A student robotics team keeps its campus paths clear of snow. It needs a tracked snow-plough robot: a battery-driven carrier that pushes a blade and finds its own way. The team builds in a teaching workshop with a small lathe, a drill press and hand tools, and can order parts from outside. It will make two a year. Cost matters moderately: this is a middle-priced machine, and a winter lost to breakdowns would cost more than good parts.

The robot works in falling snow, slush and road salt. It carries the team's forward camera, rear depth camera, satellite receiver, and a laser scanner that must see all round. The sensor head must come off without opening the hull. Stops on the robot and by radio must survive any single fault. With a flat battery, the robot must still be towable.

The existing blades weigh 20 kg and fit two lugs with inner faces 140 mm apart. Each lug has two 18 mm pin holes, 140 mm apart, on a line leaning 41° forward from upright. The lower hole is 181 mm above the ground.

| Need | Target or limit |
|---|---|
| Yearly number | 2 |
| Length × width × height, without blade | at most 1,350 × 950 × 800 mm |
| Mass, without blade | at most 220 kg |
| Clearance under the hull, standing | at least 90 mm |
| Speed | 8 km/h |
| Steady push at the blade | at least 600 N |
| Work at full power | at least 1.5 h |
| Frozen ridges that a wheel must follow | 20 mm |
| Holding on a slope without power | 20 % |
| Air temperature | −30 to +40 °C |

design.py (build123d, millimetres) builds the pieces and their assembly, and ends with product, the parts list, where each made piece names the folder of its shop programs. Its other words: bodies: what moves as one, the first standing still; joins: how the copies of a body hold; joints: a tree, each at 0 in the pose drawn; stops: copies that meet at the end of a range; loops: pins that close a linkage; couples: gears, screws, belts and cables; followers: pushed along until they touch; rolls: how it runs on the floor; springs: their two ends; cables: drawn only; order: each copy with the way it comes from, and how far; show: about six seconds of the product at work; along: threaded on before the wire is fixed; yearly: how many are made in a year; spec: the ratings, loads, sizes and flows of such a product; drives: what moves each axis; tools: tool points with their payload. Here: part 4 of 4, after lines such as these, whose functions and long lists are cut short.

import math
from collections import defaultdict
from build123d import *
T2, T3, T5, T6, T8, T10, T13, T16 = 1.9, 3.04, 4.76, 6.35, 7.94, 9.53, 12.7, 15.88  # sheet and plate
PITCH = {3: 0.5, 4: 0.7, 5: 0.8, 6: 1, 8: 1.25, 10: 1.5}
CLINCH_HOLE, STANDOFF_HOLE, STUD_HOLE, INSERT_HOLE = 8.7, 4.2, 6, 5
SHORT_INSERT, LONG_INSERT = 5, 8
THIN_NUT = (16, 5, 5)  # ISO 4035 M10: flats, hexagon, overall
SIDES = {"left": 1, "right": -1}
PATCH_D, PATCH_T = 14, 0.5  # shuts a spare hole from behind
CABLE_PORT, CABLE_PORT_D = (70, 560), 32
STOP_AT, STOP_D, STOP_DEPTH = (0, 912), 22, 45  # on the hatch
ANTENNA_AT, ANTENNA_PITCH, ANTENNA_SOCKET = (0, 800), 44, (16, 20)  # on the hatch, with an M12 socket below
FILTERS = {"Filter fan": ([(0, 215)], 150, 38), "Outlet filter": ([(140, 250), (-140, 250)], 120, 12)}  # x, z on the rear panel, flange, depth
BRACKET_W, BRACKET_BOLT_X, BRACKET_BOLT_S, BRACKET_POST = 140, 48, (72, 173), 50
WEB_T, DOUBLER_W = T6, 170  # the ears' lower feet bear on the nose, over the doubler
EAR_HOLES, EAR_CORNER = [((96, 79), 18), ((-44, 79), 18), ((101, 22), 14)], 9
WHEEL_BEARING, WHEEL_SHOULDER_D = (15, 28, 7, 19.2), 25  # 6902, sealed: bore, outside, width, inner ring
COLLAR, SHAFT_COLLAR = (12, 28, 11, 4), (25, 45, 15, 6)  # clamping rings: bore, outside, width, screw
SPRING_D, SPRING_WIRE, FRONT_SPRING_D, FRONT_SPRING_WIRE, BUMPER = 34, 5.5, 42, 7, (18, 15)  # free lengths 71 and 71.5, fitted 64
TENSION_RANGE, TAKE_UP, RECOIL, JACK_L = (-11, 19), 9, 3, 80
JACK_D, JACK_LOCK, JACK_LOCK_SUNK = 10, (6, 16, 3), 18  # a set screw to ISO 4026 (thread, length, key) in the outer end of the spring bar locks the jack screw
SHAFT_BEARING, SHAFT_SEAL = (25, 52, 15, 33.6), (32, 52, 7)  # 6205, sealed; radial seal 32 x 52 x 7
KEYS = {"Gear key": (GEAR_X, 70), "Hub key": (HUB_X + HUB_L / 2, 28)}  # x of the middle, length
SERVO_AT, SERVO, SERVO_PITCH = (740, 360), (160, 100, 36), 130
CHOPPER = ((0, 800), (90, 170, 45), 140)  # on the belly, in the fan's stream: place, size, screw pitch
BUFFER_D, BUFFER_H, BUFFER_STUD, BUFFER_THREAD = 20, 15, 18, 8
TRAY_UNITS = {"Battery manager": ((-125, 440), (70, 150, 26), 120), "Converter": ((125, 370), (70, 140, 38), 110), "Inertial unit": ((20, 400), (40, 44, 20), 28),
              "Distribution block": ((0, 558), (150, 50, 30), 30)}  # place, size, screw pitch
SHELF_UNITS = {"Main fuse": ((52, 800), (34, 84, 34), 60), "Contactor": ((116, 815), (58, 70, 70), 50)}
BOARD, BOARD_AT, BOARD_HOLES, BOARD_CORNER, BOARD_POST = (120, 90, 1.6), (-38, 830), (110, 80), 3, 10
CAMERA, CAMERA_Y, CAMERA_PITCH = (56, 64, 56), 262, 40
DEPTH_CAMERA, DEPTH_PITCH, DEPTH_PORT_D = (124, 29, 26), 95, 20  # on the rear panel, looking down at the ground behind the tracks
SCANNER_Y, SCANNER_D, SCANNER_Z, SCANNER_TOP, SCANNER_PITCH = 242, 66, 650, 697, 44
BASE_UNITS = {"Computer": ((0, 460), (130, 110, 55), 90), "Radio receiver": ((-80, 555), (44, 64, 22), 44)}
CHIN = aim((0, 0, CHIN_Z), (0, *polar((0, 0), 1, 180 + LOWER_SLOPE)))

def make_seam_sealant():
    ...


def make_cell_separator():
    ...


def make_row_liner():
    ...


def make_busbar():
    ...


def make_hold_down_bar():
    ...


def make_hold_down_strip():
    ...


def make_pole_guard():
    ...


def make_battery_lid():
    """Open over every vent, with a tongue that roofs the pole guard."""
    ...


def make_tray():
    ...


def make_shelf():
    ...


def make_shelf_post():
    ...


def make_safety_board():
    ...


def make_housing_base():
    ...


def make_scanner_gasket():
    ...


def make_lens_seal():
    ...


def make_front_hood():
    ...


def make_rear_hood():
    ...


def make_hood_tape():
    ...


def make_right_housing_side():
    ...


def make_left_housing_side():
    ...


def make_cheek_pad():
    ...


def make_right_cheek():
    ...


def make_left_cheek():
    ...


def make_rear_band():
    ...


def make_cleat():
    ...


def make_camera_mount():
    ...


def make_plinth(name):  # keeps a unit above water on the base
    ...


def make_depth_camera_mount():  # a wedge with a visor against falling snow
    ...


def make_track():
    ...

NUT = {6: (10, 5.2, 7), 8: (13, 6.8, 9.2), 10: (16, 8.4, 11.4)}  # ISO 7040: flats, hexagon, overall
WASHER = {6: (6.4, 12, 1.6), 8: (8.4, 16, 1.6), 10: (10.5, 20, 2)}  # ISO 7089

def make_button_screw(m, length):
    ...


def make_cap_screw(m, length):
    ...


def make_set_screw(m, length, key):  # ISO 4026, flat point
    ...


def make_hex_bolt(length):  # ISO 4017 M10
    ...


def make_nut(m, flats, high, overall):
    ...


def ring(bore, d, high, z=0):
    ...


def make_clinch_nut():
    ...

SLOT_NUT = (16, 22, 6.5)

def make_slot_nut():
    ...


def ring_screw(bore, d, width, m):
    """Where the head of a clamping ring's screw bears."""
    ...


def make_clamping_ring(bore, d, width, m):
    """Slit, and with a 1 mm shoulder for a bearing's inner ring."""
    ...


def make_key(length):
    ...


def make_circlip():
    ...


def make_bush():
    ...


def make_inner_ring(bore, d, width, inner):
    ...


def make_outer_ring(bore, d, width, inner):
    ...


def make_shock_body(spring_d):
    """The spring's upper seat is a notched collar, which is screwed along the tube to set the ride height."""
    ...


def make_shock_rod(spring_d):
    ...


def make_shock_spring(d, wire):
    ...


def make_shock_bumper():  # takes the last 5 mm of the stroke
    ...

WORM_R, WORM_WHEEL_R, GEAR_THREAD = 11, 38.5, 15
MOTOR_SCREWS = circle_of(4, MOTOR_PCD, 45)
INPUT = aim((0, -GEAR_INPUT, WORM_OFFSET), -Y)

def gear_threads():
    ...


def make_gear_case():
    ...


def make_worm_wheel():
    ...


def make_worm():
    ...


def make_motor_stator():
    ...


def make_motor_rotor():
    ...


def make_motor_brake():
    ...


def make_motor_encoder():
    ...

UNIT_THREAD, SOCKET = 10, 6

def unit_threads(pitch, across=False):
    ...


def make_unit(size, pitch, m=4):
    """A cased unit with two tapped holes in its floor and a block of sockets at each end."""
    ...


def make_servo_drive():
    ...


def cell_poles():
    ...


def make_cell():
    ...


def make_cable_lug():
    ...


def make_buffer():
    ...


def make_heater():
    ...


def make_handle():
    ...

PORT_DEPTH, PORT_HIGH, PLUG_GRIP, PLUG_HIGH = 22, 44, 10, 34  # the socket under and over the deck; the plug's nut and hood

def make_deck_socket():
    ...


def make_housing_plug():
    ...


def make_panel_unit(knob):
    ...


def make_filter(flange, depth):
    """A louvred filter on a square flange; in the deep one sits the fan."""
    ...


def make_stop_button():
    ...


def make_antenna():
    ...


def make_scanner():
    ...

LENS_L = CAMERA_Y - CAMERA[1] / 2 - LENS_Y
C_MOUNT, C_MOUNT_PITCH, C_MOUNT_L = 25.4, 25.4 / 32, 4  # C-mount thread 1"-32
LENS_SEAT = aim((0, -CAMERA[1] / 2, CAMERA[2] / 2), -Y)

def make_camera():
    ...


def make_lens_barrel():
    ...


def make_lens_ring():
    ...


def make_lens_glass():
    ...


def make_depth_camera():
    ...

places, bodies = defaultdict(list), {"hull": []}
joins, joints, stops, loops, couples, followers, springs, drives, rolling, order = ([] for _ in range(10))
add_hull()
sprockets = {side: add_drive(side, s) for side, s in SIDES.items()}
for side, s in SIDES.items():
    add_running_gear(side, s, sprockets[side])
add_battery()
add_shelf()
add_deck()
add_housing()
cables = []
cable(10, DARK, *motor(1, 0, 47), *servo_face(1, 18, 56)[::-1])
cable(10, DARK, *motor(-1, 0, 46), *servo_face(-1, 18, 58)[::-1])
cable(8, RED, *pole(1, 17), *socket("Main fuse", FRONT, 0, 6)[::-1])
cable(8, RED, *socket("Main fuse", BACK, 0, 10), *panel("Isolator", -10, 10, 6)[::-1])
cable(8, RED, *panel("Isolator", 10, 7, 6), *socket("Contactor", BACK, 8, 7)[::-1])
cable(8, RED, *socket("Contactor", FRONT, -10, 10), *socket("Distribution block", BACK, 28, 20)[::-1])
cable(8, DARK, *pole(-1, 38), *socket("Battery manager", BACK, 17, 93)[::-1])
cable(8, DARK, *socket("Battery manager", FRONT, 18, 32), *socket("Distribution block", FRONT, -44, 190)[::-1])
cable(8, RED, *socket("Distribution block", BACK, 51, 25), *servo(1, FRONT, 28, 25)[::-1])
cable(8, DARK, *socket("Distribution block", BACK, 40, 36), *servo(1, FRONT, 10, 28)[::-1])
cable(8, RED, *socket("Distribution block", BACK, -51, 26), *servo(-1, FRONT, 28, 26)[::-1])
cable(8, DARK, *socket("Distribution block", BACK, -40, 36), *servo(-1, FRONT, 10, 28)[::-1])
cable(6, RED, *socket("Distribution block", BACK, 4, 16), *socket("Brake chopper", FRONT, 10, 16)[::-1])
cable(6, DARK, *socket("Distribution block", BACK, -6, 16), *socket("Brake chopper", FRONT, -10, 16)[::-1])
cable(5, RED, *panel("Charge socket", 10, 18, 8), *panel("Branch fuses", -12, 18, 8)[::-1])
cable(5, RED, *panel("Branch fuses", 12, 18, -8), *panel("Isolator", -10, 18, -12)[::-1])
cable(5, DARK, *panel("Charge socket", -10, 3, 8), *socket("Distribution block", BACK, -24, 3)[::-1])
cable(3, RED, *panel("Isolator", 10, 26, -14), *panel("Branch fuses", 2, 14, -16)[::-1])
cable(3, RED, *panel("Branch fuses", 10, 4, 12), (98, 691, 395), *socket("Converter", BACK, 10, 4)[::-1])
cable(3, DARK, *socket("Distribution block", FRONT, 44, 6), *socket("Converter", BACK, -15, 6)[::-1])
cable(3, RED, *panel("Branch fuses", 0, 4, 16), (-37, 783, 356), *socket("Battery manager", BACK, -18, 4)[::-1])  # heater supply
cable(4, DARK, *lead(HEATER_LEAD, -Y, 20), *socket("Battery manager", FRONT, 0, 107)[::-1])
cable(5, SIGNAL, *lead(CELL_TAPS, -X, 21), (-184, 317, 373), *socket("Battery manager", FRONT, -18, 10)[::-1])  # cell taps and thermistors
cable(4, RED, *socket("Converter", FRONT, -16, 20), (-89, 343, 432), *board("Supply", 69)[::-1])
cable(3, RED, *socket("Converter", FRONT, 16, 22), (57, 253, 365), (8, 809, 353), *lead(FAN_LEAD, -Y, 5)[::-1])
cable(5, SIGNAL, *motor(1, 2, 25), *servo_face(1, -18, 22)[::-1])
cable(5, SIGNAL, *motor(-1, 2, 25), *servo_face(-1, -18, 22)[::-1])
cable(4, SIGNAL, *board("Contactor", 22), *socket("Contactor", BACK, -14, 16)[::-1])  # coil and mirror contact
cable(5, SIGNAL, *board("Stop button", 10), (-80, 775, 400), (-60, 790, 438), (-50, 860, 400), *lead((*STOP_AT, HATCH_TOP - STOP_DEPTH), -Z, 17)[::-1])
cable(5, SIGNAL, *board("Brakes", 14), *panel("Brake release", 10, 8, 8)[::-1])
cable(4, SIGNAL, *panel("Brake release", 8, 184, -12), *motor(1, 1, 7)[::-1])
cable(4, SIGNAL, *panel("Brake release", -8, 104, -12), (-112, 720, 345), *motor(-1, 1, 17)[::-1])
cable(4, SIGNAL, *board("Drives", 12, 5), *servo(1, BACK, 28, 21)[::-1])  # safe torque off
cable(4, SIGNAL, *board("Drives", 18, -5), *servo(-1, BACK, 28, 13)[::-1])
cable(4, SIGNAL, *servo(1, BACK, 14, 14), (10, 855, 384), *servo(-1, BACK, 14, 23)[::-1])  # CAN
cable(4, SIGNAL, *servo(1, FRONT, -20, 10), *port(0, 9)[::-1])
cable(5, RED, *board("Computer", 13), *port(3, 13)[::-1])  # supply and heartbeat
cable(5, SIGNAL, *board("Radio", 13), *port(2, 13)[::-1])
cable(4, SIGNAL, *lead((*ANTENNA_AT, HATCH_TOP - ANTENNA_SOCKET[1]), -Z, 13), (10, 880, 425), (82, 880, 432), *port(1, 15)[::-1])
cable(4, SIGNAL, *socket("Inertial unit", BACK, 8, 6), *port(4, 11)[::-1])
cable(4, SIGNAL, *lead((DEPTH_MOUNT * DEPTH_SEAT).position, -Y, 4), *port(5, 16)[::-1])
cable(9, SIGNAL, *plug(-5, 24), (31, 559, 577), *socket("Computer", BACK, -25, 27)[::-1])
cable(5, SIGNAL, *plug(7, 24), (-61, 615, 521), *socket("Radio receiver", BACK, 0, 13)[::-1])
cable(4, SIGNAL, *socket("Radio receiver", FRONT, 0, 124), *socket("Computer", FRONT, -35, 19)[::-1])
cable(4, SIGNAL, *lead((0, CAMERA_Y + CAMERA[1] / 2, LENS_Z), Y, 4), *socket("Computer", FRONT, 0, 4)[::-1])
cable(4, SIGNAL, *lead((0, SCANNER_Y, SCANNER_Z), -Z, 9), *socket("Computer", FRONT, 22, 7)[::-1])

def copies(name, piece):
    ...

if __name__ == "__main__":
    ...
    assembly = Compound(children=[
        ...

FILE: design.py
        *copies("Cell separator", make_cell_separator()),  # Cell separator
        *copies("Row liner", make_row_liner()),  # Row liner
        *copies("Busbar", make_busbar()),  # Busbar
        *copies("Hold-down bar", make_hold_down_bar()),  # Hold-down bar
        *copies("Hold-down strip", make_hold_down_strip()),  # Hold-down strip
        *copies("Pole guard", make_pole_guard()),  # Pole guard

        *copies("Battery lid", make_battery_lid()),  # Battery lid
        *copies("Tray", make_tray()),  # Tray
        *copies("Shelf", make_shelf()),  # Shelf
        *copies("Shelf post", make_shelf_post()),  # Shelf post
        *copies("Safety board", make_safety_board()),  # Safety board
        *copies("Housing base", make_housing_base()),  # Housing base
        *copies("Front hood", make_front_hood()),  # Front hood
        *copies("Rear hood", make_rear_hood()),  # Rear hood
        *copies("Scanner gasket", make_scanner_gasket()),  # Scanner gasket
        *copies("Lens seal", make_lens_seal()),  # Lens seal
        *copies("Left housing side", make_left_housing_side()),  # Left housing side
        *copies("Right housing side", make_right_housing_side()),  # Right housing side
        *copies("Cheek pad", make_cheek_pad()),  # Cheek pad
        *copies("Left cheek", make_left_cheek()),  # Left cheek
        *copies("Right cheek", make_right_cheek()),  # Right cheek
        *copies("Rear band", make_rear_band()),  # Rear band
        *copies("Cleat", make_cleat()),  # Cleat
        *copies("Camera mount", make_camera_mount()),  # Camera mount
        *copies("Computer plinth", make_plinth("Computer")),  # Computer plinth
        *copies("Radio receiver plinth", make_plinth("Radio receiver")),  # Radio receiver plinth
        *copies("Depth camera mount", make_depth_camera_mount()),  # Depth camera mount
        *copies("Track", make_track()),  # Track
        *copies("Shock body", make_shock_body(SPRING_D)),  # Shock body
        *copies("Shock rod", make_shock_rod(SPRING_D)),  # Shock rod
        *copies("Shock spring", make_shock_spring(SPRING_D, SPRING_WIRE)),  # Shock spring
        *copies("Shock bumper", make_shock_bumper()),  # Shock bumper
        *copies("Front shock body", make_shock_body(FRONT_SPRING_D)),  # Front shock body
        *copies("Front shock rod", make_shock_rod(FRONT_SPRING_D)),  # Front shock rod
        *copies("Front shock spring", make_shock_spring(FRONT_SPRING_D, FRONT_SPRING_WIRE)),  # Front shock spring
        *copies("Front shock bumper", make_shock_bumper()),  # Front shock bumper
        *copies("Pivot bush", make_bush()),  # Pivot bush
        *copies("Clamping ring", make_clamping_ring(*COLLAR)),  # Clamping ring
        *copies("Shaft clamping ring", make_clamping_ring(*SHAFT_COLLAR)),  # Shaft clamping ring
        *copies("Wheel bearing inner ring", make_inner_ring(*WHEEL_BEARING)),  # Wheel bearing inner ring
        *copies("Wheel bearing outer ring", make_outer_ring(*WHEEL_BEARING)),  # Wheel bearing outer ring
        *copies("Shaft bearing inner ring", make_inner_ring(*SHAFT_BEARING)),  # Shaft bearing inner ring
        *copies("Shaft bearing outer ring", make_outer_ring(*SHAFT_BEARING)),  # Shaft bearing outer ring
        *copies("Shaft seal", ring(*SHAFT_SEAL)),  # Shaft seal
        *copies("Circlip", make_circlip()),  # Circlip
        *copies("Gear key", make_key(KEYS["Gear key"][1])),  # Gear key
        *copies("Hub key", make_key(KEYS["Hub key"][1])),  # Hub key
        *copies("Gear case", make_gear_case()),  # Gear case
        *copies("Worm wheel", make_worm_wheel()),  # Worm wheel
        *copies("Worm", make_worm()),  # Worm
        *copies("Motor stator", make_motor_stator()),  # Motor stator
        *copies("Motor rotor", make_motor_rotor()),  # Motor rotor
        *copies("Motor brake", make_motor_brake()),  # Motor brake
        *copies("Motor encoder", make_motor_encoder()),  # Motor encoder
        *copies("Servo drive", make_servo_drive()),  # Servo drive
        *copies("Brake chopper", make_unit(*CHOPPER[1:], 5)),  # Brake chopper
        *copies("Cell", make_cell()),  # Cell
        *copies("Battery heater", make_heater()),  # Battery heater
        *copies("Battery handle", make_handle()),  # Battery handle
        *copies("Cable lug", make_cable_lug()),  # Cable lug
        *copies("Rubber buffer", make_buffer()),  # Rubber buffer
        *copies("Battery manager", make_unit(*TRAY_UNITS["Battery manager"][1:])),  # Battery manager
        *copies("Converter", make_unit(*TRAY_UNITS["Converter"][1:])),  # Converter
        *copies("Inertial unit", make_unit(*TRAY_UNITS["Inertial unit"][1:])),  # Inertial unit
        *copies("Distribution block", make_unit(*TRAY_UNITS["Distribution block"][1:])),  # Distribution block
        *copies("Main fuse", make_unit(*SHELF_UNITS["Main fuse"][1:])),  # Main fuse
        *copies("Contactor", make_unit(*SHELF_UNITS["Contactor"][1:])),  # Contactor
        *copies("Computer", make_unit(*BASE_UNITS["Computer"][1:])),  # Computer
        *copies("Radio receiver", make_unit(*BASE_UNITS["Radio receiver"][1:])),  # Radio receiver
        *copies("Isolator", make_panel_unit(True)),  # Isolator
        *copies("Charge socket", make_panel_unit(False)),  # Charge socket
        *copies("Branch fuses", make_panel_unit(False)),  # Branch fuses
        *copies("Brake release", make_panel_unit(True)),  # Brake release
        *copies("Filter fan", make_filter(*FILTERS["Filter fan"][1:])),  # Filter fan
        *copies("Outlet filter", make_filter(*FILTERS["Outlet filter"][1:])),  # Outlet filter
        *copies("Stop button", make_stop_button()),  # Stop button
        *copies("Stop button nut", make_nut(STOP_D, 28, 6, 6)),  # Stop button nut
        *copies("Deck socket", make_deck_socket()),  # Deck socket
        *copies("Deck socket nut", make_nut(CABLE_PORT_D, 41, 6, 6)),  # Deck socket nut
        *copies("Housing plug", make_housing_plug()),  # Housing plug
        *copies("Seam sealant", make_seam_sealant()),  # Seam sealant
        *copies("Sealing patch", ring(0, PATCH_D, PATCH_T)),  # Sealing patch
        *copies("Hood tape", make_hood_tape()),  # Hood tape
        *copies("Satellite receiver", make_antenna()),  # Satellite receiver
        *copies("Scanner", make_scanner()),  # Scanner
        *copies("Camera", make_camera()),  # Camera
        *copies("Lens barrel", make_lens_barrel()),  # Lens barrel
        *copies("Lens ring", make_lens_ring()),  # Lens ring
        *copies("Lens glass", make_lens_glass()),  # Lens glass
        *copies("Depth camera", make_depth_camera()),  # Depth camera
        *copies("Slot nut M8", make_slot_nut()),  # Slot nut M8
        *copies("Clinch nut M6", make_clinch_nut()),  # Clinch nut M6
        *copies("Clinch stud M6x30", ring(0, STUD_HOLE, 30)),  # Clinch stud M6x30
        *copies("Board standoff", ring(3, STANDOFF_HOLE, BOARD_POST)),  # Board standoff
        *copies("Insert M4x5", ring(4, INSERT_HOLE, SHORT_INSERT, -SHORT_INSERT)),  # Insert M4x5
        *copies("Insert M4x8", ring(4, INSERT_HOLE, LONG_INSERT, -LONG_INSERT)),  # Insert M4x8
        *copies("Lock nut M6", make_nut(6, *NUT[6])),  # Lock nut M6
        *copies("Lock nut M8", make_nut(8, *NUT[8])),  # Lock nut M8
        *copies("Frame nut M10", make_nut(10, *NUT[10])),  # Frame nut M10
        *copies("Thin nut M10, thread lock", make_nut(10, *THIN_NUT)),  # Thin nut M10, thread lock
        *copies("Washer M6", ring(*WASHER[6])),  # Washer M6
        *copies("Washer M8", ring(*WASHER[8])),  # Washer M8
        *copies("Washer M10", ring(*WASHER[10])),  # Washer M10
        *copies("Button screw M4x8", make_button_screw(4, 8)),  # Button screw M4x8
        *copies("Button screw M4x10", make_button_screw(4, 10)),  # Button screw M4x10
        *copies("Button screw M4x10, thread lock", make_button_screw(4, 10)),  # Button screw M4x10, thread lock
        *copies("Button screw M4x20", make_button_screw(4, 20)),  # Button screw M4x20
        *copies("Button screw M4x25", make_button_screw(4, 25)),  # Button screw M4x25
        *copies("Button screw M4x45", make_button_screw(4, 45)),  # Button screw M4x45
        *copies("Button screw M5x12", make_button_screw(5, 12)),  # Button screw M5x12
        *copies("Button screw M5x12, thread lock", make_button_screw(5, 12)),  # Button screw M5x12, thread lock
        *copies("Button screw M5x16, thread lock", make_button_screw(5, 16)),  # Button screw M5x16, thread lock
        *copies("Button screw M6x10, thread lock", make_button_screw(6, 10)),  # Button screw M6x10, thread lock
        *copies("Button screw M6x16, thread lock", make_button_screw(6, 16)),  # Button screw M6x16, thread lock
        *copies("Button screw M6x20, thread lock", make_button_screw(6, 20)),  # Button screw M6x20, thread lock
        *copies("Button screw M8x16, thread lock", make_button_screw(8, 16)),  # Button screw M8x16, thread lock
        *copies("Button screw M8x20, thread lock", make_button_screw(8, 20)),  # Button screw M8x20, thread lock
        *copies("Button screw M8x90", make_button_screw(8, 90)),  # Button screw M8x90
        *copies("Button screw M10x110", make_button_screw(10, 110)),  # Button screw M10x110
        *copies("Cap screw M3x6", make_cap_screw(3, 6)),  # Cap screw M3x6
        *copies("Cap screw M4x12, thread lock", make_cap_screw(4, 12)),  # Cap screw M4x12, thread lock
        *copies("Cap screw M5x10", make_cap_screw(5, 10)),  # Cap screw M5x10
        *copies("Cap screw M5x25", make_cap_screw(5, 25)),  # Cap screw M5x25
        *copies("Cap screw M6x10, thread lock", make_cap_screw(6, 10)),  # Cap screw M6x10, thread lock
        *copies("Cap screw M6x16, thread lock", make_cap_screw(6, 16)),  # Cap screw M6x16, thread lock
        *copies("Cap screw M6x20, thread lock", make_cap_screw(6, 20)),  # Cap screw M6x20, thread lock
        *copies("Cap screw M8x25", make_cap_screw(8, 25)),  # Cap screw M8x25
        *copies("Cap screw M8x25, thread lock", make_cap_screw(8, 25)),  # Cap screw M8x25, thread lock
        *copies("Cap screw M8x30, thread lock", make_cap_screw(8, 30)),  # Cap screw M8x30, thread lock
        *copies("Cap screw M8x110", make_cap_screw(8, 110)),  # Cap screw M8x110
        *copies("Set screw M6x16, thread lock", make_set_screw(*JACK_LOCK)),  # Set screw M6x16, thread lock
        *copies("Hexagon bolt M10x20, thread lock", make_hex_bolt(20)),  # Hexagon bolt M10x20, thread lock
        *copies("Hexagon bolt M10x35, thread lock", make_hex_bolt(35)),  # Hexagon bolt M10x35, thread lock
        *copies("Hexagon bolt M10x80, thread lock", make_hex_bolt(80)),  # Hexagon bolt M10x80, thread lock
        *copies("Hexagon bolt M10x80", make_hex_bolt(JACK_L)),  # Hexagon bolt M10x80
        *copies("Hexagon bolt M10x180, thread lock", make_hex_bolt(180)),  # Hexagon bolt M10x180, thread lock
    ])

BLUE, BLACK, GREY = "#3d9bea paint", "#18181a plastic", "#404146 plastic"
SHOCK, FRONT_SHOCK = (f"coil-over shock absorber 115 mm, 20 mm stroke, with preload collar and bump rubber, {rate} N/mm" for rate in (79, 131))
REDUCER = "worm gearbox size 50, 15:1, 80 N m lasting, hollow output 25"
MOTOR = "DC servomotor 48 V 1200 W 3000 rpm 3.8 N m with 24 V brake 4 N m and encoder"
CAMERA_UNIT = "colour camera with zoom lens, USB"


def made(folder, material, finish, **more):
    return {"folder": folder, "material": material, "finish": finish, **more}


def unit(name, finish, grams, **more):
    return {"bought": name, "finish": finish, "grams": grams, **more}


def stainless(name):
    return {"bought": name, "finish": "stainless steel"}


def ring_thread(bore, d, width, m):
    return threads([ring_screw(bore, d, width, m) * Pos(0, 0, -0.75 * m - 0.6)], m, 2 * m + 1)


def threads(spots, m, depth=UNIT_THREAD, male=False, pitch=None):
    return [{"male": male, "d": m, "pitch": pitch or PITCH[m], "from": list(p.position), "to": list((p * Pos(0, 0, -depth)).position)} for p in spots]


def both(joint, value):
    return {f"{side} {joint}": value for side in SIDES}


product = {
    "name": "Tracked snowplough robot platform",
    "yearly": 2,  # built singly by a student team
    "pieces": {
        "Hull wall": made("hull_wall", "aluminium 6061-T6", BLUE),
        "Nose panel": made("nose_panel", "aluminium 5052-H32", BLUE),
        "Rear panel": made("rear_panel", "aluminium 5052-H32", BLUE),
        "Belly plate": made("belly_plate", "aluminium 5052-H32", "aluminium"),
        "Deck": made("deck", "aluminium 6061-T6", BLUE),
        "Hatch": made("hatch", "aluminium 6061-T6", BLUE),
        "Hatch gasket": made("hatch_gasket", "rubber EPDM", "black rubber"),
        "Nut plate": made("nut_plate", "aluminium 6061-T6", "aluminium"),
        "Deck gasket": made("deck_gasket", "foam", "black rubber"),
        "Corner block": made("corner_block", "aluminium 6061-T6", "aluminium"),
        "Nose bar": made("nose_bar", "aluminium 6061-T6", "aluminium"),
        "Belly bar": made("belly_bar", "aluminium 6061-T6", "aluminium"),
        "Stern block": made("stern_block", "aluminium 6061-T6", "aluminium"),
        "Nose rail": made("nose_rail", "aluminium 6063-T6", "aluminium"),
        "Deck rail": made("deck_rail", "aluminium 6063-T6", "aluminium"),
        "Rail end": made("rail_end", "ASA", BLACK),
        "Bracket web": made("bracket_web", "stainless steel 304", "stainless steel"),
        "Bracket ear": made("bracket_ear", "stainless steel 304", "stainless steel"),
        "Bracket boss": made("bracket_boss", "stainless steel 304", "stainless steel"),
        "Lower plate": made("lower_plate", "mild steel S235", "#3a3835 paint"),
        "Nose doubler": made("nose_doubler", "aluminium 6061-T6", "aluminium"),
        "Bracket pedestal": made("bracket_pedestal", "aluminium 6061-T6", "aluminium"),
        "Bracket post": made("bracket_post", "aluminium 6061-T6", "aluminium"),
        "Frame post": made("frame_post", "aluminium 6061-T6", "aluminium"),
        "Frame spacer": made("frame_spacer", "aluminium 6061-T6", "aluminium"),
        "Road wheel sleeve": made("road_wheel_sleeve", "stainless steel 304", "stainless steel"),
        "Roller sleeve": made("roller_sleeve", "stainless steel 304", "stainless steel"),
        "Tie spacer": made("tie_spacer", "aluminium 6061-T6", "aluminium"),
        "Bearing spacer": made("bearing_spacer", "aluminium 6061-T6", "aluminium"),
        "Base sleeve": made("base_sleeve", "aluminium 6061-T6", "aluminium"),
        "Side plate": made("side_plate", "aluminium 6061-T6", BLUE),
        "Inner side plate": made("inner_side_plate", "aluminium 6061-T6", BLUE),
        "Cross web": made("cross_web", "aluminium 6061-T6", "aluminium"),
        "Tension anchor": made("tension_anchor", "stainless steel 304", "stainless steel"),
        "Tension slider": made("tension_slider", "acetal (POM)", BLACK),
        "Spring bar": made("spring_bar", "aluminium 6061-T6", "aluminium"),
        "Tension spring": made("tension_spring", "spring steel", "zinc steel"),
        "Arm plate": made("arm_plate", "aluminium 6061-T6", "aluminium"),
        "Front arm plate": made("front_arm_plate", "aluminium 6061-T6", "aluminium"),
        "Axle": made("axle", "alloy steel 42CrMo4", "zinc steel"),
        "Wheel axle": made("wheel_axle", "stainless steel 304", "stainless steel"),
        "Roller axle": made("roller_axle", "stainless steel 304", "stainless steel"),
        "Pivot axle": made("pivot_axle", "stainless steel 304", "stainless steel"),
        "Pivot pin": made("pivot_pin", "stainless steel 304", "stainless steel"),
        "Upper sleeve": made("upper_sleeve", "alloy steel 42CrMo4", "zinc steel"),
        "Lower sleeve": made("lower_sleeve", "alloy steel 42CrMo4", "zinc steel"),
        "Road wheel": made("road_wheel", "acetal (POM)", BLACK),
        "Roller": made("roller", "acetal (POM)", BLACK),
        "Guide spool": made("guide_spool", "acetal (POM)", BLACK),
        "Front guide spool": made("front_guide_spool", "acetal (POM)", BLACK),
        "Sprocket": made("sprocket", "wear steel 450 HB", "black paint"),
        "Sprocket hub": made("sprocket_hub", "steel C45", "zinc steel"),
        "Drive shaft": made("drive_shaft", "steel C45", "zinc steel"),
        "Bearing housing": made("bearing_housing", "aluminium 6061-T6", "aluminium"),
        "Battery end plate": made("battery_end_plate", "aluminium 6061-T6", "aluminium"),
        "Battery tub": made("battery_tub", "aluminium 5052-H32", "aluminium"),
        "Battery foot": made("battery_foot", "phenolic laminate", "#6b4226 plastic"),
        "Floor insulation": made("floor_insulation", "foam", "black rubber"),
        "Side insulation": made("side_insulation", "foam", "black rubber"),
        "End insulation": made("end_insulation", "foam", "black rubber"),
        "Battery mat": made("battery_mat", "rubber EPDM", "black rubber"),
        "Battery pad": made("battery_pad", "foam", "black rubber"),
        "Cell separator": made("cell_separator", "PC V0", "black plastic"),
        "Row liner": made("row_liner", "PC V0", "black plastic"),
        "Busbar": made("busbar", "copper", "copper"),
        "Hold-down bar": made("hold_down_bar", "phenolic laminate", "#6b4226 plastic"),
        "Hold-down strip": made("hold_down_strip", "foam", "black rubber"),
        "Pole guard": made("pole_guard", "ABS V0", BLACK),
        "Battery lid": made("battery_lid", "PC V0", "clear"),
        "Tray": made("tray", "aluminium 5052-H32", "aluminium"),
        "Shelf": made("shelf", "aluminium 5052-H32", "aluminium"),
        "Shelf post": made("shelf_post", "aluminium 6061-T6", "aluminium"),
        "Safety board": made("safety_board", "FR4", "green plastic"),
        "Housing base": made("housing_base", "ASA", BLUE),
        "Front hood": made("front_hood", "ASA", GREY),
        "Rear hood": made("rear_hood", "ASA", GREY),
        "Scanner gasket": made("scanner_gasket", "rubber EPDM", "black rubber"),
        "Lens seal": made("lens_seal", "foam", "black rubber"),
        "Left housing side": made("left_housing_side", "ASA", GREY),
        "Right housing side": made("right_housing_side", "ASA", GREY),
        "Cheek pad": made("cheek_pad", "ASA", GREY),
        "Left cheek": made("left_cheek", "ASA", BLUE),
        "Right cheek": made("right_cheek", "ASA", BLUE),
        "Rear band": made("rear_band", "ASA", BLUE),
        "Cleat": made("cleat", "aluminium 5052-H32", "aluminium"),
        "Camera mount": made("camera_mount", "ASA", BLACK),
        "Computer plinth": made("computer_plinth", "ASA", BLACK),
        "Radio receiver plinth": made("radio_receiver_plinth", "ASA", BLACK),
        "Depth camera mount": made("depth_camera_mount", "ASA", BLACK),
        "Track": unit("rubber track 180 x 72 x 34 with steel cords and core bars", "#2b2b2c rubber", 14000, material="rubber NR"),
        "Shock body": unit(SHOCK, "black paint", 130, material="steel"),
        "Shock rod": unit(SHOCK, "chrome", 60, material="steel"),
        "Shock spring": unit(SHOCK, "black paint", 115, material="spring steel"),
        "Shock bumper": unit(SHOCK, "black rubber", 4, material="rubber NR"),
        "Front shock body": unit(FRONT_SHOCK, "black paint", 130, material="steel"),
        "Front shock rod": unit(FRONT_SHOCK, "chrome", 60, material="steel"),
        "Front shock spring": unit(FRONT_SHOCK, "black paint", 210, material="spring steel"),
        "Front shock bumper": unit(FRONT_SHOCK, "black rubber", 4, material="rubber NR"),
        "Pivot bush": unit("flanged plain bearing 12 x 14 x 9, polymer", BLACK, 1, material="acetal (POM)"),
        "Clamping ring": unit("slit clamping ring 12 x 28 x 11 with shoulder, stainless", "stainless steel", 38, material="stainless steel 304", threads=ring_thread(*COLLAR)),
        "Shaft clamping ring": unit("slit clamping ring 25 x 45 x 15 with shoulder, stainless", "stainless steel", 118, material="stainless steel 304", threads=ring_thread(*SHAFT_COLLAR)),
        "Wheel bearing inner ring": {"bought": "BEARING 6902"},
        "Wheel bearing outer ring": {"bought": "BEARING 6902"},
        "Shaft bearing inner ring": {"bought": "BEARING 6205"},
        "Shaft bearing outer ring": {"bought": "BEARING 6205"},
        "Shaft seal": unit("radial shaft seal 32 x 52 x 7 NBR", "black rubber", 15, material="rubber NBR"),
        "Circlip": unit("circlip DIN 471 25 x 1.2", "blackened steel", 2, material="spring steel", flexible=True),
        "Gear key": unit("parallel key DIN 6885 A 8 x 7 x 70", "steel", 30, material="steel C45"),
        "Hub key": unit("parallel key DIN 6885 A 8 x 7 x 28", "steel", 12, material="steel C45"),
        "Gear case": unit(REDUCER, "#8d949b paint", 2000, material="aluminium", threads=threads(gear_threads(), 8, GEAR_THREAD) + threads([INPUT * Pos(*p) for p in MOTOR_SCREWS], 6, 12)),
        "Worm wheel": unit(REDUCER, "bronze", 1100, material="phosphor bronze"),
        "Worm": unit(REDUCER, "steel", 400, material="steel"),
        "Motor stator": unit(MOTOR, "black paint", 2900, material="steel"),
        "Motor rotor": unit(MOTOR, "steel", 1300, material="steel"),
        "Motor brake": unit(MOTOR, "steel", 700, material="steel"),
        "Motor encoder": unit(MOTOR, BLACK, 120),
        "Servo drive": unit("servo drive 20 to 70 V, 35 A, 80 A peak, CAN, two-channel safe torque off, IP54", "black paint", 600, material="aluminium", threads=threads(unit_threads(SERVO_PITCH), 5)),
        "Brake chopper": unit("brake chopper 60 V with 1.5 ohm resistor, 500 W lasting, 2400 W for 5 s, with thermal cut-out, IP65", "aluminium", 850, material="aluminium", threads=threads(unit_threads(CHOPPER[2]), 5)),
        "Cell": unit("LiFePO4 prismatic battery cell 3.2 V 105 Ah", "#2a62b8 plastic", 1980, threads=threads(cell_poles(), 6)),
        "Battery heater": unit("silicone heating mat 48 V 200 W with thermostat at 35 C and thermal fuse", "#b5502a rubber", 190, material="silicone"),
        "Battery handle": unit("bridge handle, 117 mm between the holes, 1000 N", BLACK, 60, material="PA6-GF30"),
        "Cable lug": unit("tubular cable lug 16 mm2 M6", "copper", 10, material="copper"),
        "Rubber buffer": unit("rubber buffer 20 x 15, M6 x 18 stud and M6 thread", "black rubber", 14, material="rubber NR", threads=threads([Pos(0, 0, BUFFER_H)], 6, BUFFER_THREAD) + threads([Location()], 6, BUFFER_STUD, True)),
        "Battery manager": unit("battery management and protection unit 16S LiFePO4 51.2 V 150 A with thermistors and heater output", "#b02a24 paint", 420, threads=threads(unit_threads(TRAY_UNITS["Battery manager"][2]), 4)),
        "Converter": unit("DC-DC converter 36-72 V to 24 V 200 W with input fuse", "aluminium", 520, threads=threads(unit_threads(TRAY_UNITS["Converter"][2]), 4)),
        "Inertial unit": unit("inertial unit with gyroscope and 3-axis accelerometer, USB", "#e0701c paint", 50, threads=threads(unit_threads(TRAY_UNITS["Inertial unit"][2]), 4)),
        "Distribution block": unit("two-pole distribution block 160 A, finger-safe", "grey plastic", 260, threads=threads(unit_threads(TRAY_UNITS["Distribution block"][2]), 4)),
        "Main fuse": unit("fuse holder with MEGA fuse 125 A 70 V", "black plastic", 110, threads=threads(unit_threads(SHELF_UNITS["Main fuse"][2]), 4)),
        "Contactor": unit("sealed DC contactor 200 A with precharge and mirror contact, coil 24 V 6 W", "black plastic", 430, threads=threads(unit_threads(SHELF_UNITS["Contactor"][2]), 4)),
        "Computer": unit("fanless navigation computer 9 to 36 V 25 W with CAN and WLAN", "black paint", 850, threads=threads(unit_threads(BASE_UNITS["Computer"][2]), 4)),
        "Radio receiver": unit("radio remote and remote stop receiver 868 MHz 24 V", "black plastic", 60, threads=threads(unit_threads(BASE_UNITS["Radio receiver"][2]), 4)),
        "Isolator": unit("battery isolator switch 60 V 200 A", "#c0281e plastic", 190),
        "Charge socket": unit("charge socket 60 V 30 A with cap", BLACK, 80),
        "Branch fuses": unit("three-way panel fuse holder with cap, fuses 10 x 38 of 25 A, 10 A and 6 A, 80 V", BLACK, 70),
        "Brake release": unit("four-pole changeover key switch 24 V 3 A with a capped 24 V inlet", BLACK, 90),
        "Filter fan": unit("filter fan 24 V 12 W, 150 m3/h, with thermostat, IP55", BLACK, 430),
        "Outlet filter": unit("louvred outlet filter 120 x 120, IP55", BLACK, 110),
        "Stop button": unit("emergency stop button 22 mm, latching, 2 NC contacts 24 V 3 A, M12 socket, IP67", "#c0281e plastic", 60, threads=threads([Location()], STOP_D, 20, True, 1.5)),
        "Stop button nut": unit("panel nut M22 x 1.5", BLACK, 4, threads=threads([Pos(0, 0, 6)], STOP_D, 6, pitch=1.5)),
        "Deck socket": unit("round bulkhead socket M32, 37 poles, keyed, with face seal, IP67", BLACK, 70,
                            threads=threads([Location()], CABLE_PORT_D, PORT_DEPTH, True, 1.5) + threads([Pos(0, 0, PORT_HIGH)], CABLE_PORT_D, PLUG_GRIP + 4, True, 1.5)),
        "Deck socket nut": unit("panel nut M32 x 1.5", BLACK, 8, threads=threads([Pos(0, 0, 6)], CABLE_PORT_D, 6, pitch=1.5)),
        "Housing plug": unit("round plug M32, 37 poles, keyed, with coupling nut, IP67", BLACK, 60, threads=threads([Location()], CABLE_PORT_D, PLUG_GRIP, pitch=1.5)),
        "Seam sealant": unit("neutral-cure seam sealant", "#3d9bea rubber", 8, material="silicone"),
        "Sealing patch": unit("self-adhesive sealing patch 14", "black rubber", 0.1, material="rubber EPDM"),
        "Hood tape": unit("self-adhesive closed-cell foam tape 4 x 3", "black rubber", 3, material="foam"),
        "Satellite receiver": unit("GNSS receiver with antenna, five constellations, USB on an M12 socket, with base seal, IP67", BLACK, 130, threads=threads(unit_threads(ANTENNA_PITCH, True), 5)),
        "Scanner": unit("2D laser scanner 360 degrees, 5 V 2 W, USB, IP65", "#141416 plastic", 190, threads=threads(unit_threads(SCANNER_PITCH, True), 4)),
        "Camera": unit(CAMERA_UNIT, "black paint", 180, threads=threads(unit_threads(CAMERA_PITCH), 4) + threads([LENS_SEAT], C_MOUNT, C_MOUNT_L + 2, pitch=C_MOUNT_PITCH)),
        "Lens barrel": unit(CAMERA_UNIT, "#26282d paint", 220, threads=threads([Pos(0, 0, -LENS_L)], C_MOUNT, C_MOUNT_L, True, C_MOUNT_PITCH)),
        "Lens ring": unit(CAMERA_UNIT, "#f0f0f0 paint", 8),
        "Lens glass": unit(CAMERA_UNIT, "#4a3526 plastic", 4, material="glass"),
        "Depth camera": unit("stereo depth camera 124 x 29 x 26, USB, IP65", "aluminium", 120, threads=threads(unit_threads(DEPTH_PITCH, True), 4)),
        "Slot nut M8": unit("T-slot nut M8 for slot 8", "zinc steel", 14, material="steel", threads=threads([Pos(0, 0, 3)], 8, 3 + SLOT_NUT[2])),
        "Clinch nut M6": {"bought": "CLINCH M6"},
        "Clinch stud M6x30": {"bought": "STUD M6x30"},
        "Board standoff": {"bought": "STANDOFF M3x10"},
        "Insert M4x5": {"bought": "INSERT M4x5"},
        "Insert M4x8": {"bought": "INSERT M4x8"},
        "Lock nut M6": stainless("ISO7040 M6"),
        "Lock nut M8": stainless("ISO7040 M8"),
        "Frame nut M10": stainless("ISO7040 M10"),
        "Thin nut M10, thread lock": stainless("ISO4035 M10"),
        "Washer M6": stainless("ISO7089 M6"),
        "Washer M8": stainless("ISO7089 M8"),
        "Washer M10": stainless("ISO7089 M10"),
        "Button screw M4x8": stainless("ISO7380 M4x8"),
        "Button screw M4x10": stainless("ISO7380 M4x10"),
        "Button screw M4x10, thread lock": stainless("ISO7380 M4x10"),
        "Button screw M4x20": stainless("ISO7380 M4x20"),
        "Button screw M4x25": stainless("ISO7380 M4x25"),
        "Button screw M4x45": stainless("ISO7380 M4x45"),
        "Button screw M5x12": stainless("ISO7380 M5x12"),
        "Button screw M5x12, thread lock": stainless("ISO7380 M5x12"),
        "Button screw M5x16, thread lock": stainless("ISO7380 M5x16"),
        "Button screw M6x10, thread lock": stainless("ISO7380 M6x10"),
        "Button screw M6x16, thread lock": stainless("ISO7380 M6x16"),
        "Button screw M6x20, thread lock": stainless("ISO7380 M6x20"),
        "Button screw M8x16, thread lock": stainless("ISO7380 M8x16"),
        "Button screw M8x20, thread lock": stainless("ISO7380 M8x20"),
        "Button screw M8x90": stainless("ISO7380 M8x90"),
        "Button screw M10x110": stainless("ISO7380 M10x110"),
        "Cap screw M3x6": stainless("ISO4762 M3x6"),
        "Cap screw M4x12, thread lock": stainless("ISO4762 M4x12"),
        "Cap screw M5x10": stainless("ISO4762 M5x10"),
        "Cap screw M5x25": stainless("ISO4762 M5x25"),
        "Cap screw M6x10, thread lock": stainless("ISO4762 M6x10"),
        "Cap screw M6x16, thread lock": stainless("ISO4762 M6x16"),
        "Cap screw M6x20, thread lock": stainless("ISO4762 M6x20"),
        "Cap screw M8x25": stainless("ISO4762 M8x25"),
        "Cap screw M8x25, thread lock": stainless("ISO4762 M8x25"),
        "Cap screw M8x30, thread lock": stainless("ISO4762 M8x30"),
        "Cap screw M8x110": stainless("ISO4762 M8x110"),
        "Set screw M6x16, thread lock": stainless("ISO4026 M6x16"),
        "Hexagon bolt M10x20, thread lock": stainless("ISO4017 M10x20"),
        "Hexagon bolt M10x35, thread lock": stainless("ISO4017 M10x35"),
        "Hexagon bolt M10x80, thread lock": stainless("ISO4017 M10x80"),
        "Hexagon bolt M10x80": stainless("ISO4017 M10x80"),
        "Hexagon bolt M10x180, thread lock": stainless("ISO4017 M10x180"),
    },
    "bodies": bodies, "joins": joins, "joints": joints, "stops": stops, "loops": loops, "couples": couples, "followers": followers,
    "springs": springs, "drives": drives, "cables": cables, "order": order,
    "rolls": {"along": [0, -1, 0], "wheels": rolling, "driven_by": rolling[0][0]},
    "tools": [{"on": "Bracket web-1", "at": list((CHIN * Pos(0, 0, BRACKET_POST + T5 + WEB_T)).position), "payload_kg": 20}],
    "show": [{"move": both("sprocket", 360), "seconds": 2.5}, {"move": both("arm 2", 15), "seconds": 0.5}, {"move": {**both("arm 2", 0), **both("arm 3", 15)}, "seconds": 0.5},
             {"move": both("arm 3", 0), "seconds": 0.5}, {"move": both("sprocket", 0), "seconds": 2.5}],
    "spec": {"grams": 190000,
             "volts": 51.2, "watts": 2400, "celsius": [-30, 40], "use": "vehicle, outdoor", "hot": {"Battery heater-1": 35},
             # the drives' peak of 1920 N at the blade's edge, on the ground, pushes the lower lugs back and pulls the upper ones forward
             "loads": [*({"on": f"Bracket ear-{k}", "newtons": newtons, "way": [0, way, 0], "at": list((ear * Pos(*lug, T5 / 2)).position)}
                         for k, ear in enumerate(places["Bracket ear"], 1) for (lug, d), newtons, way in zip(EAR_HOLES, (2600, 1640), (1, -1))),
                       *({"joint": f"{side} sprocket", "newton_metres": 110} for side in SIDES)]},
}
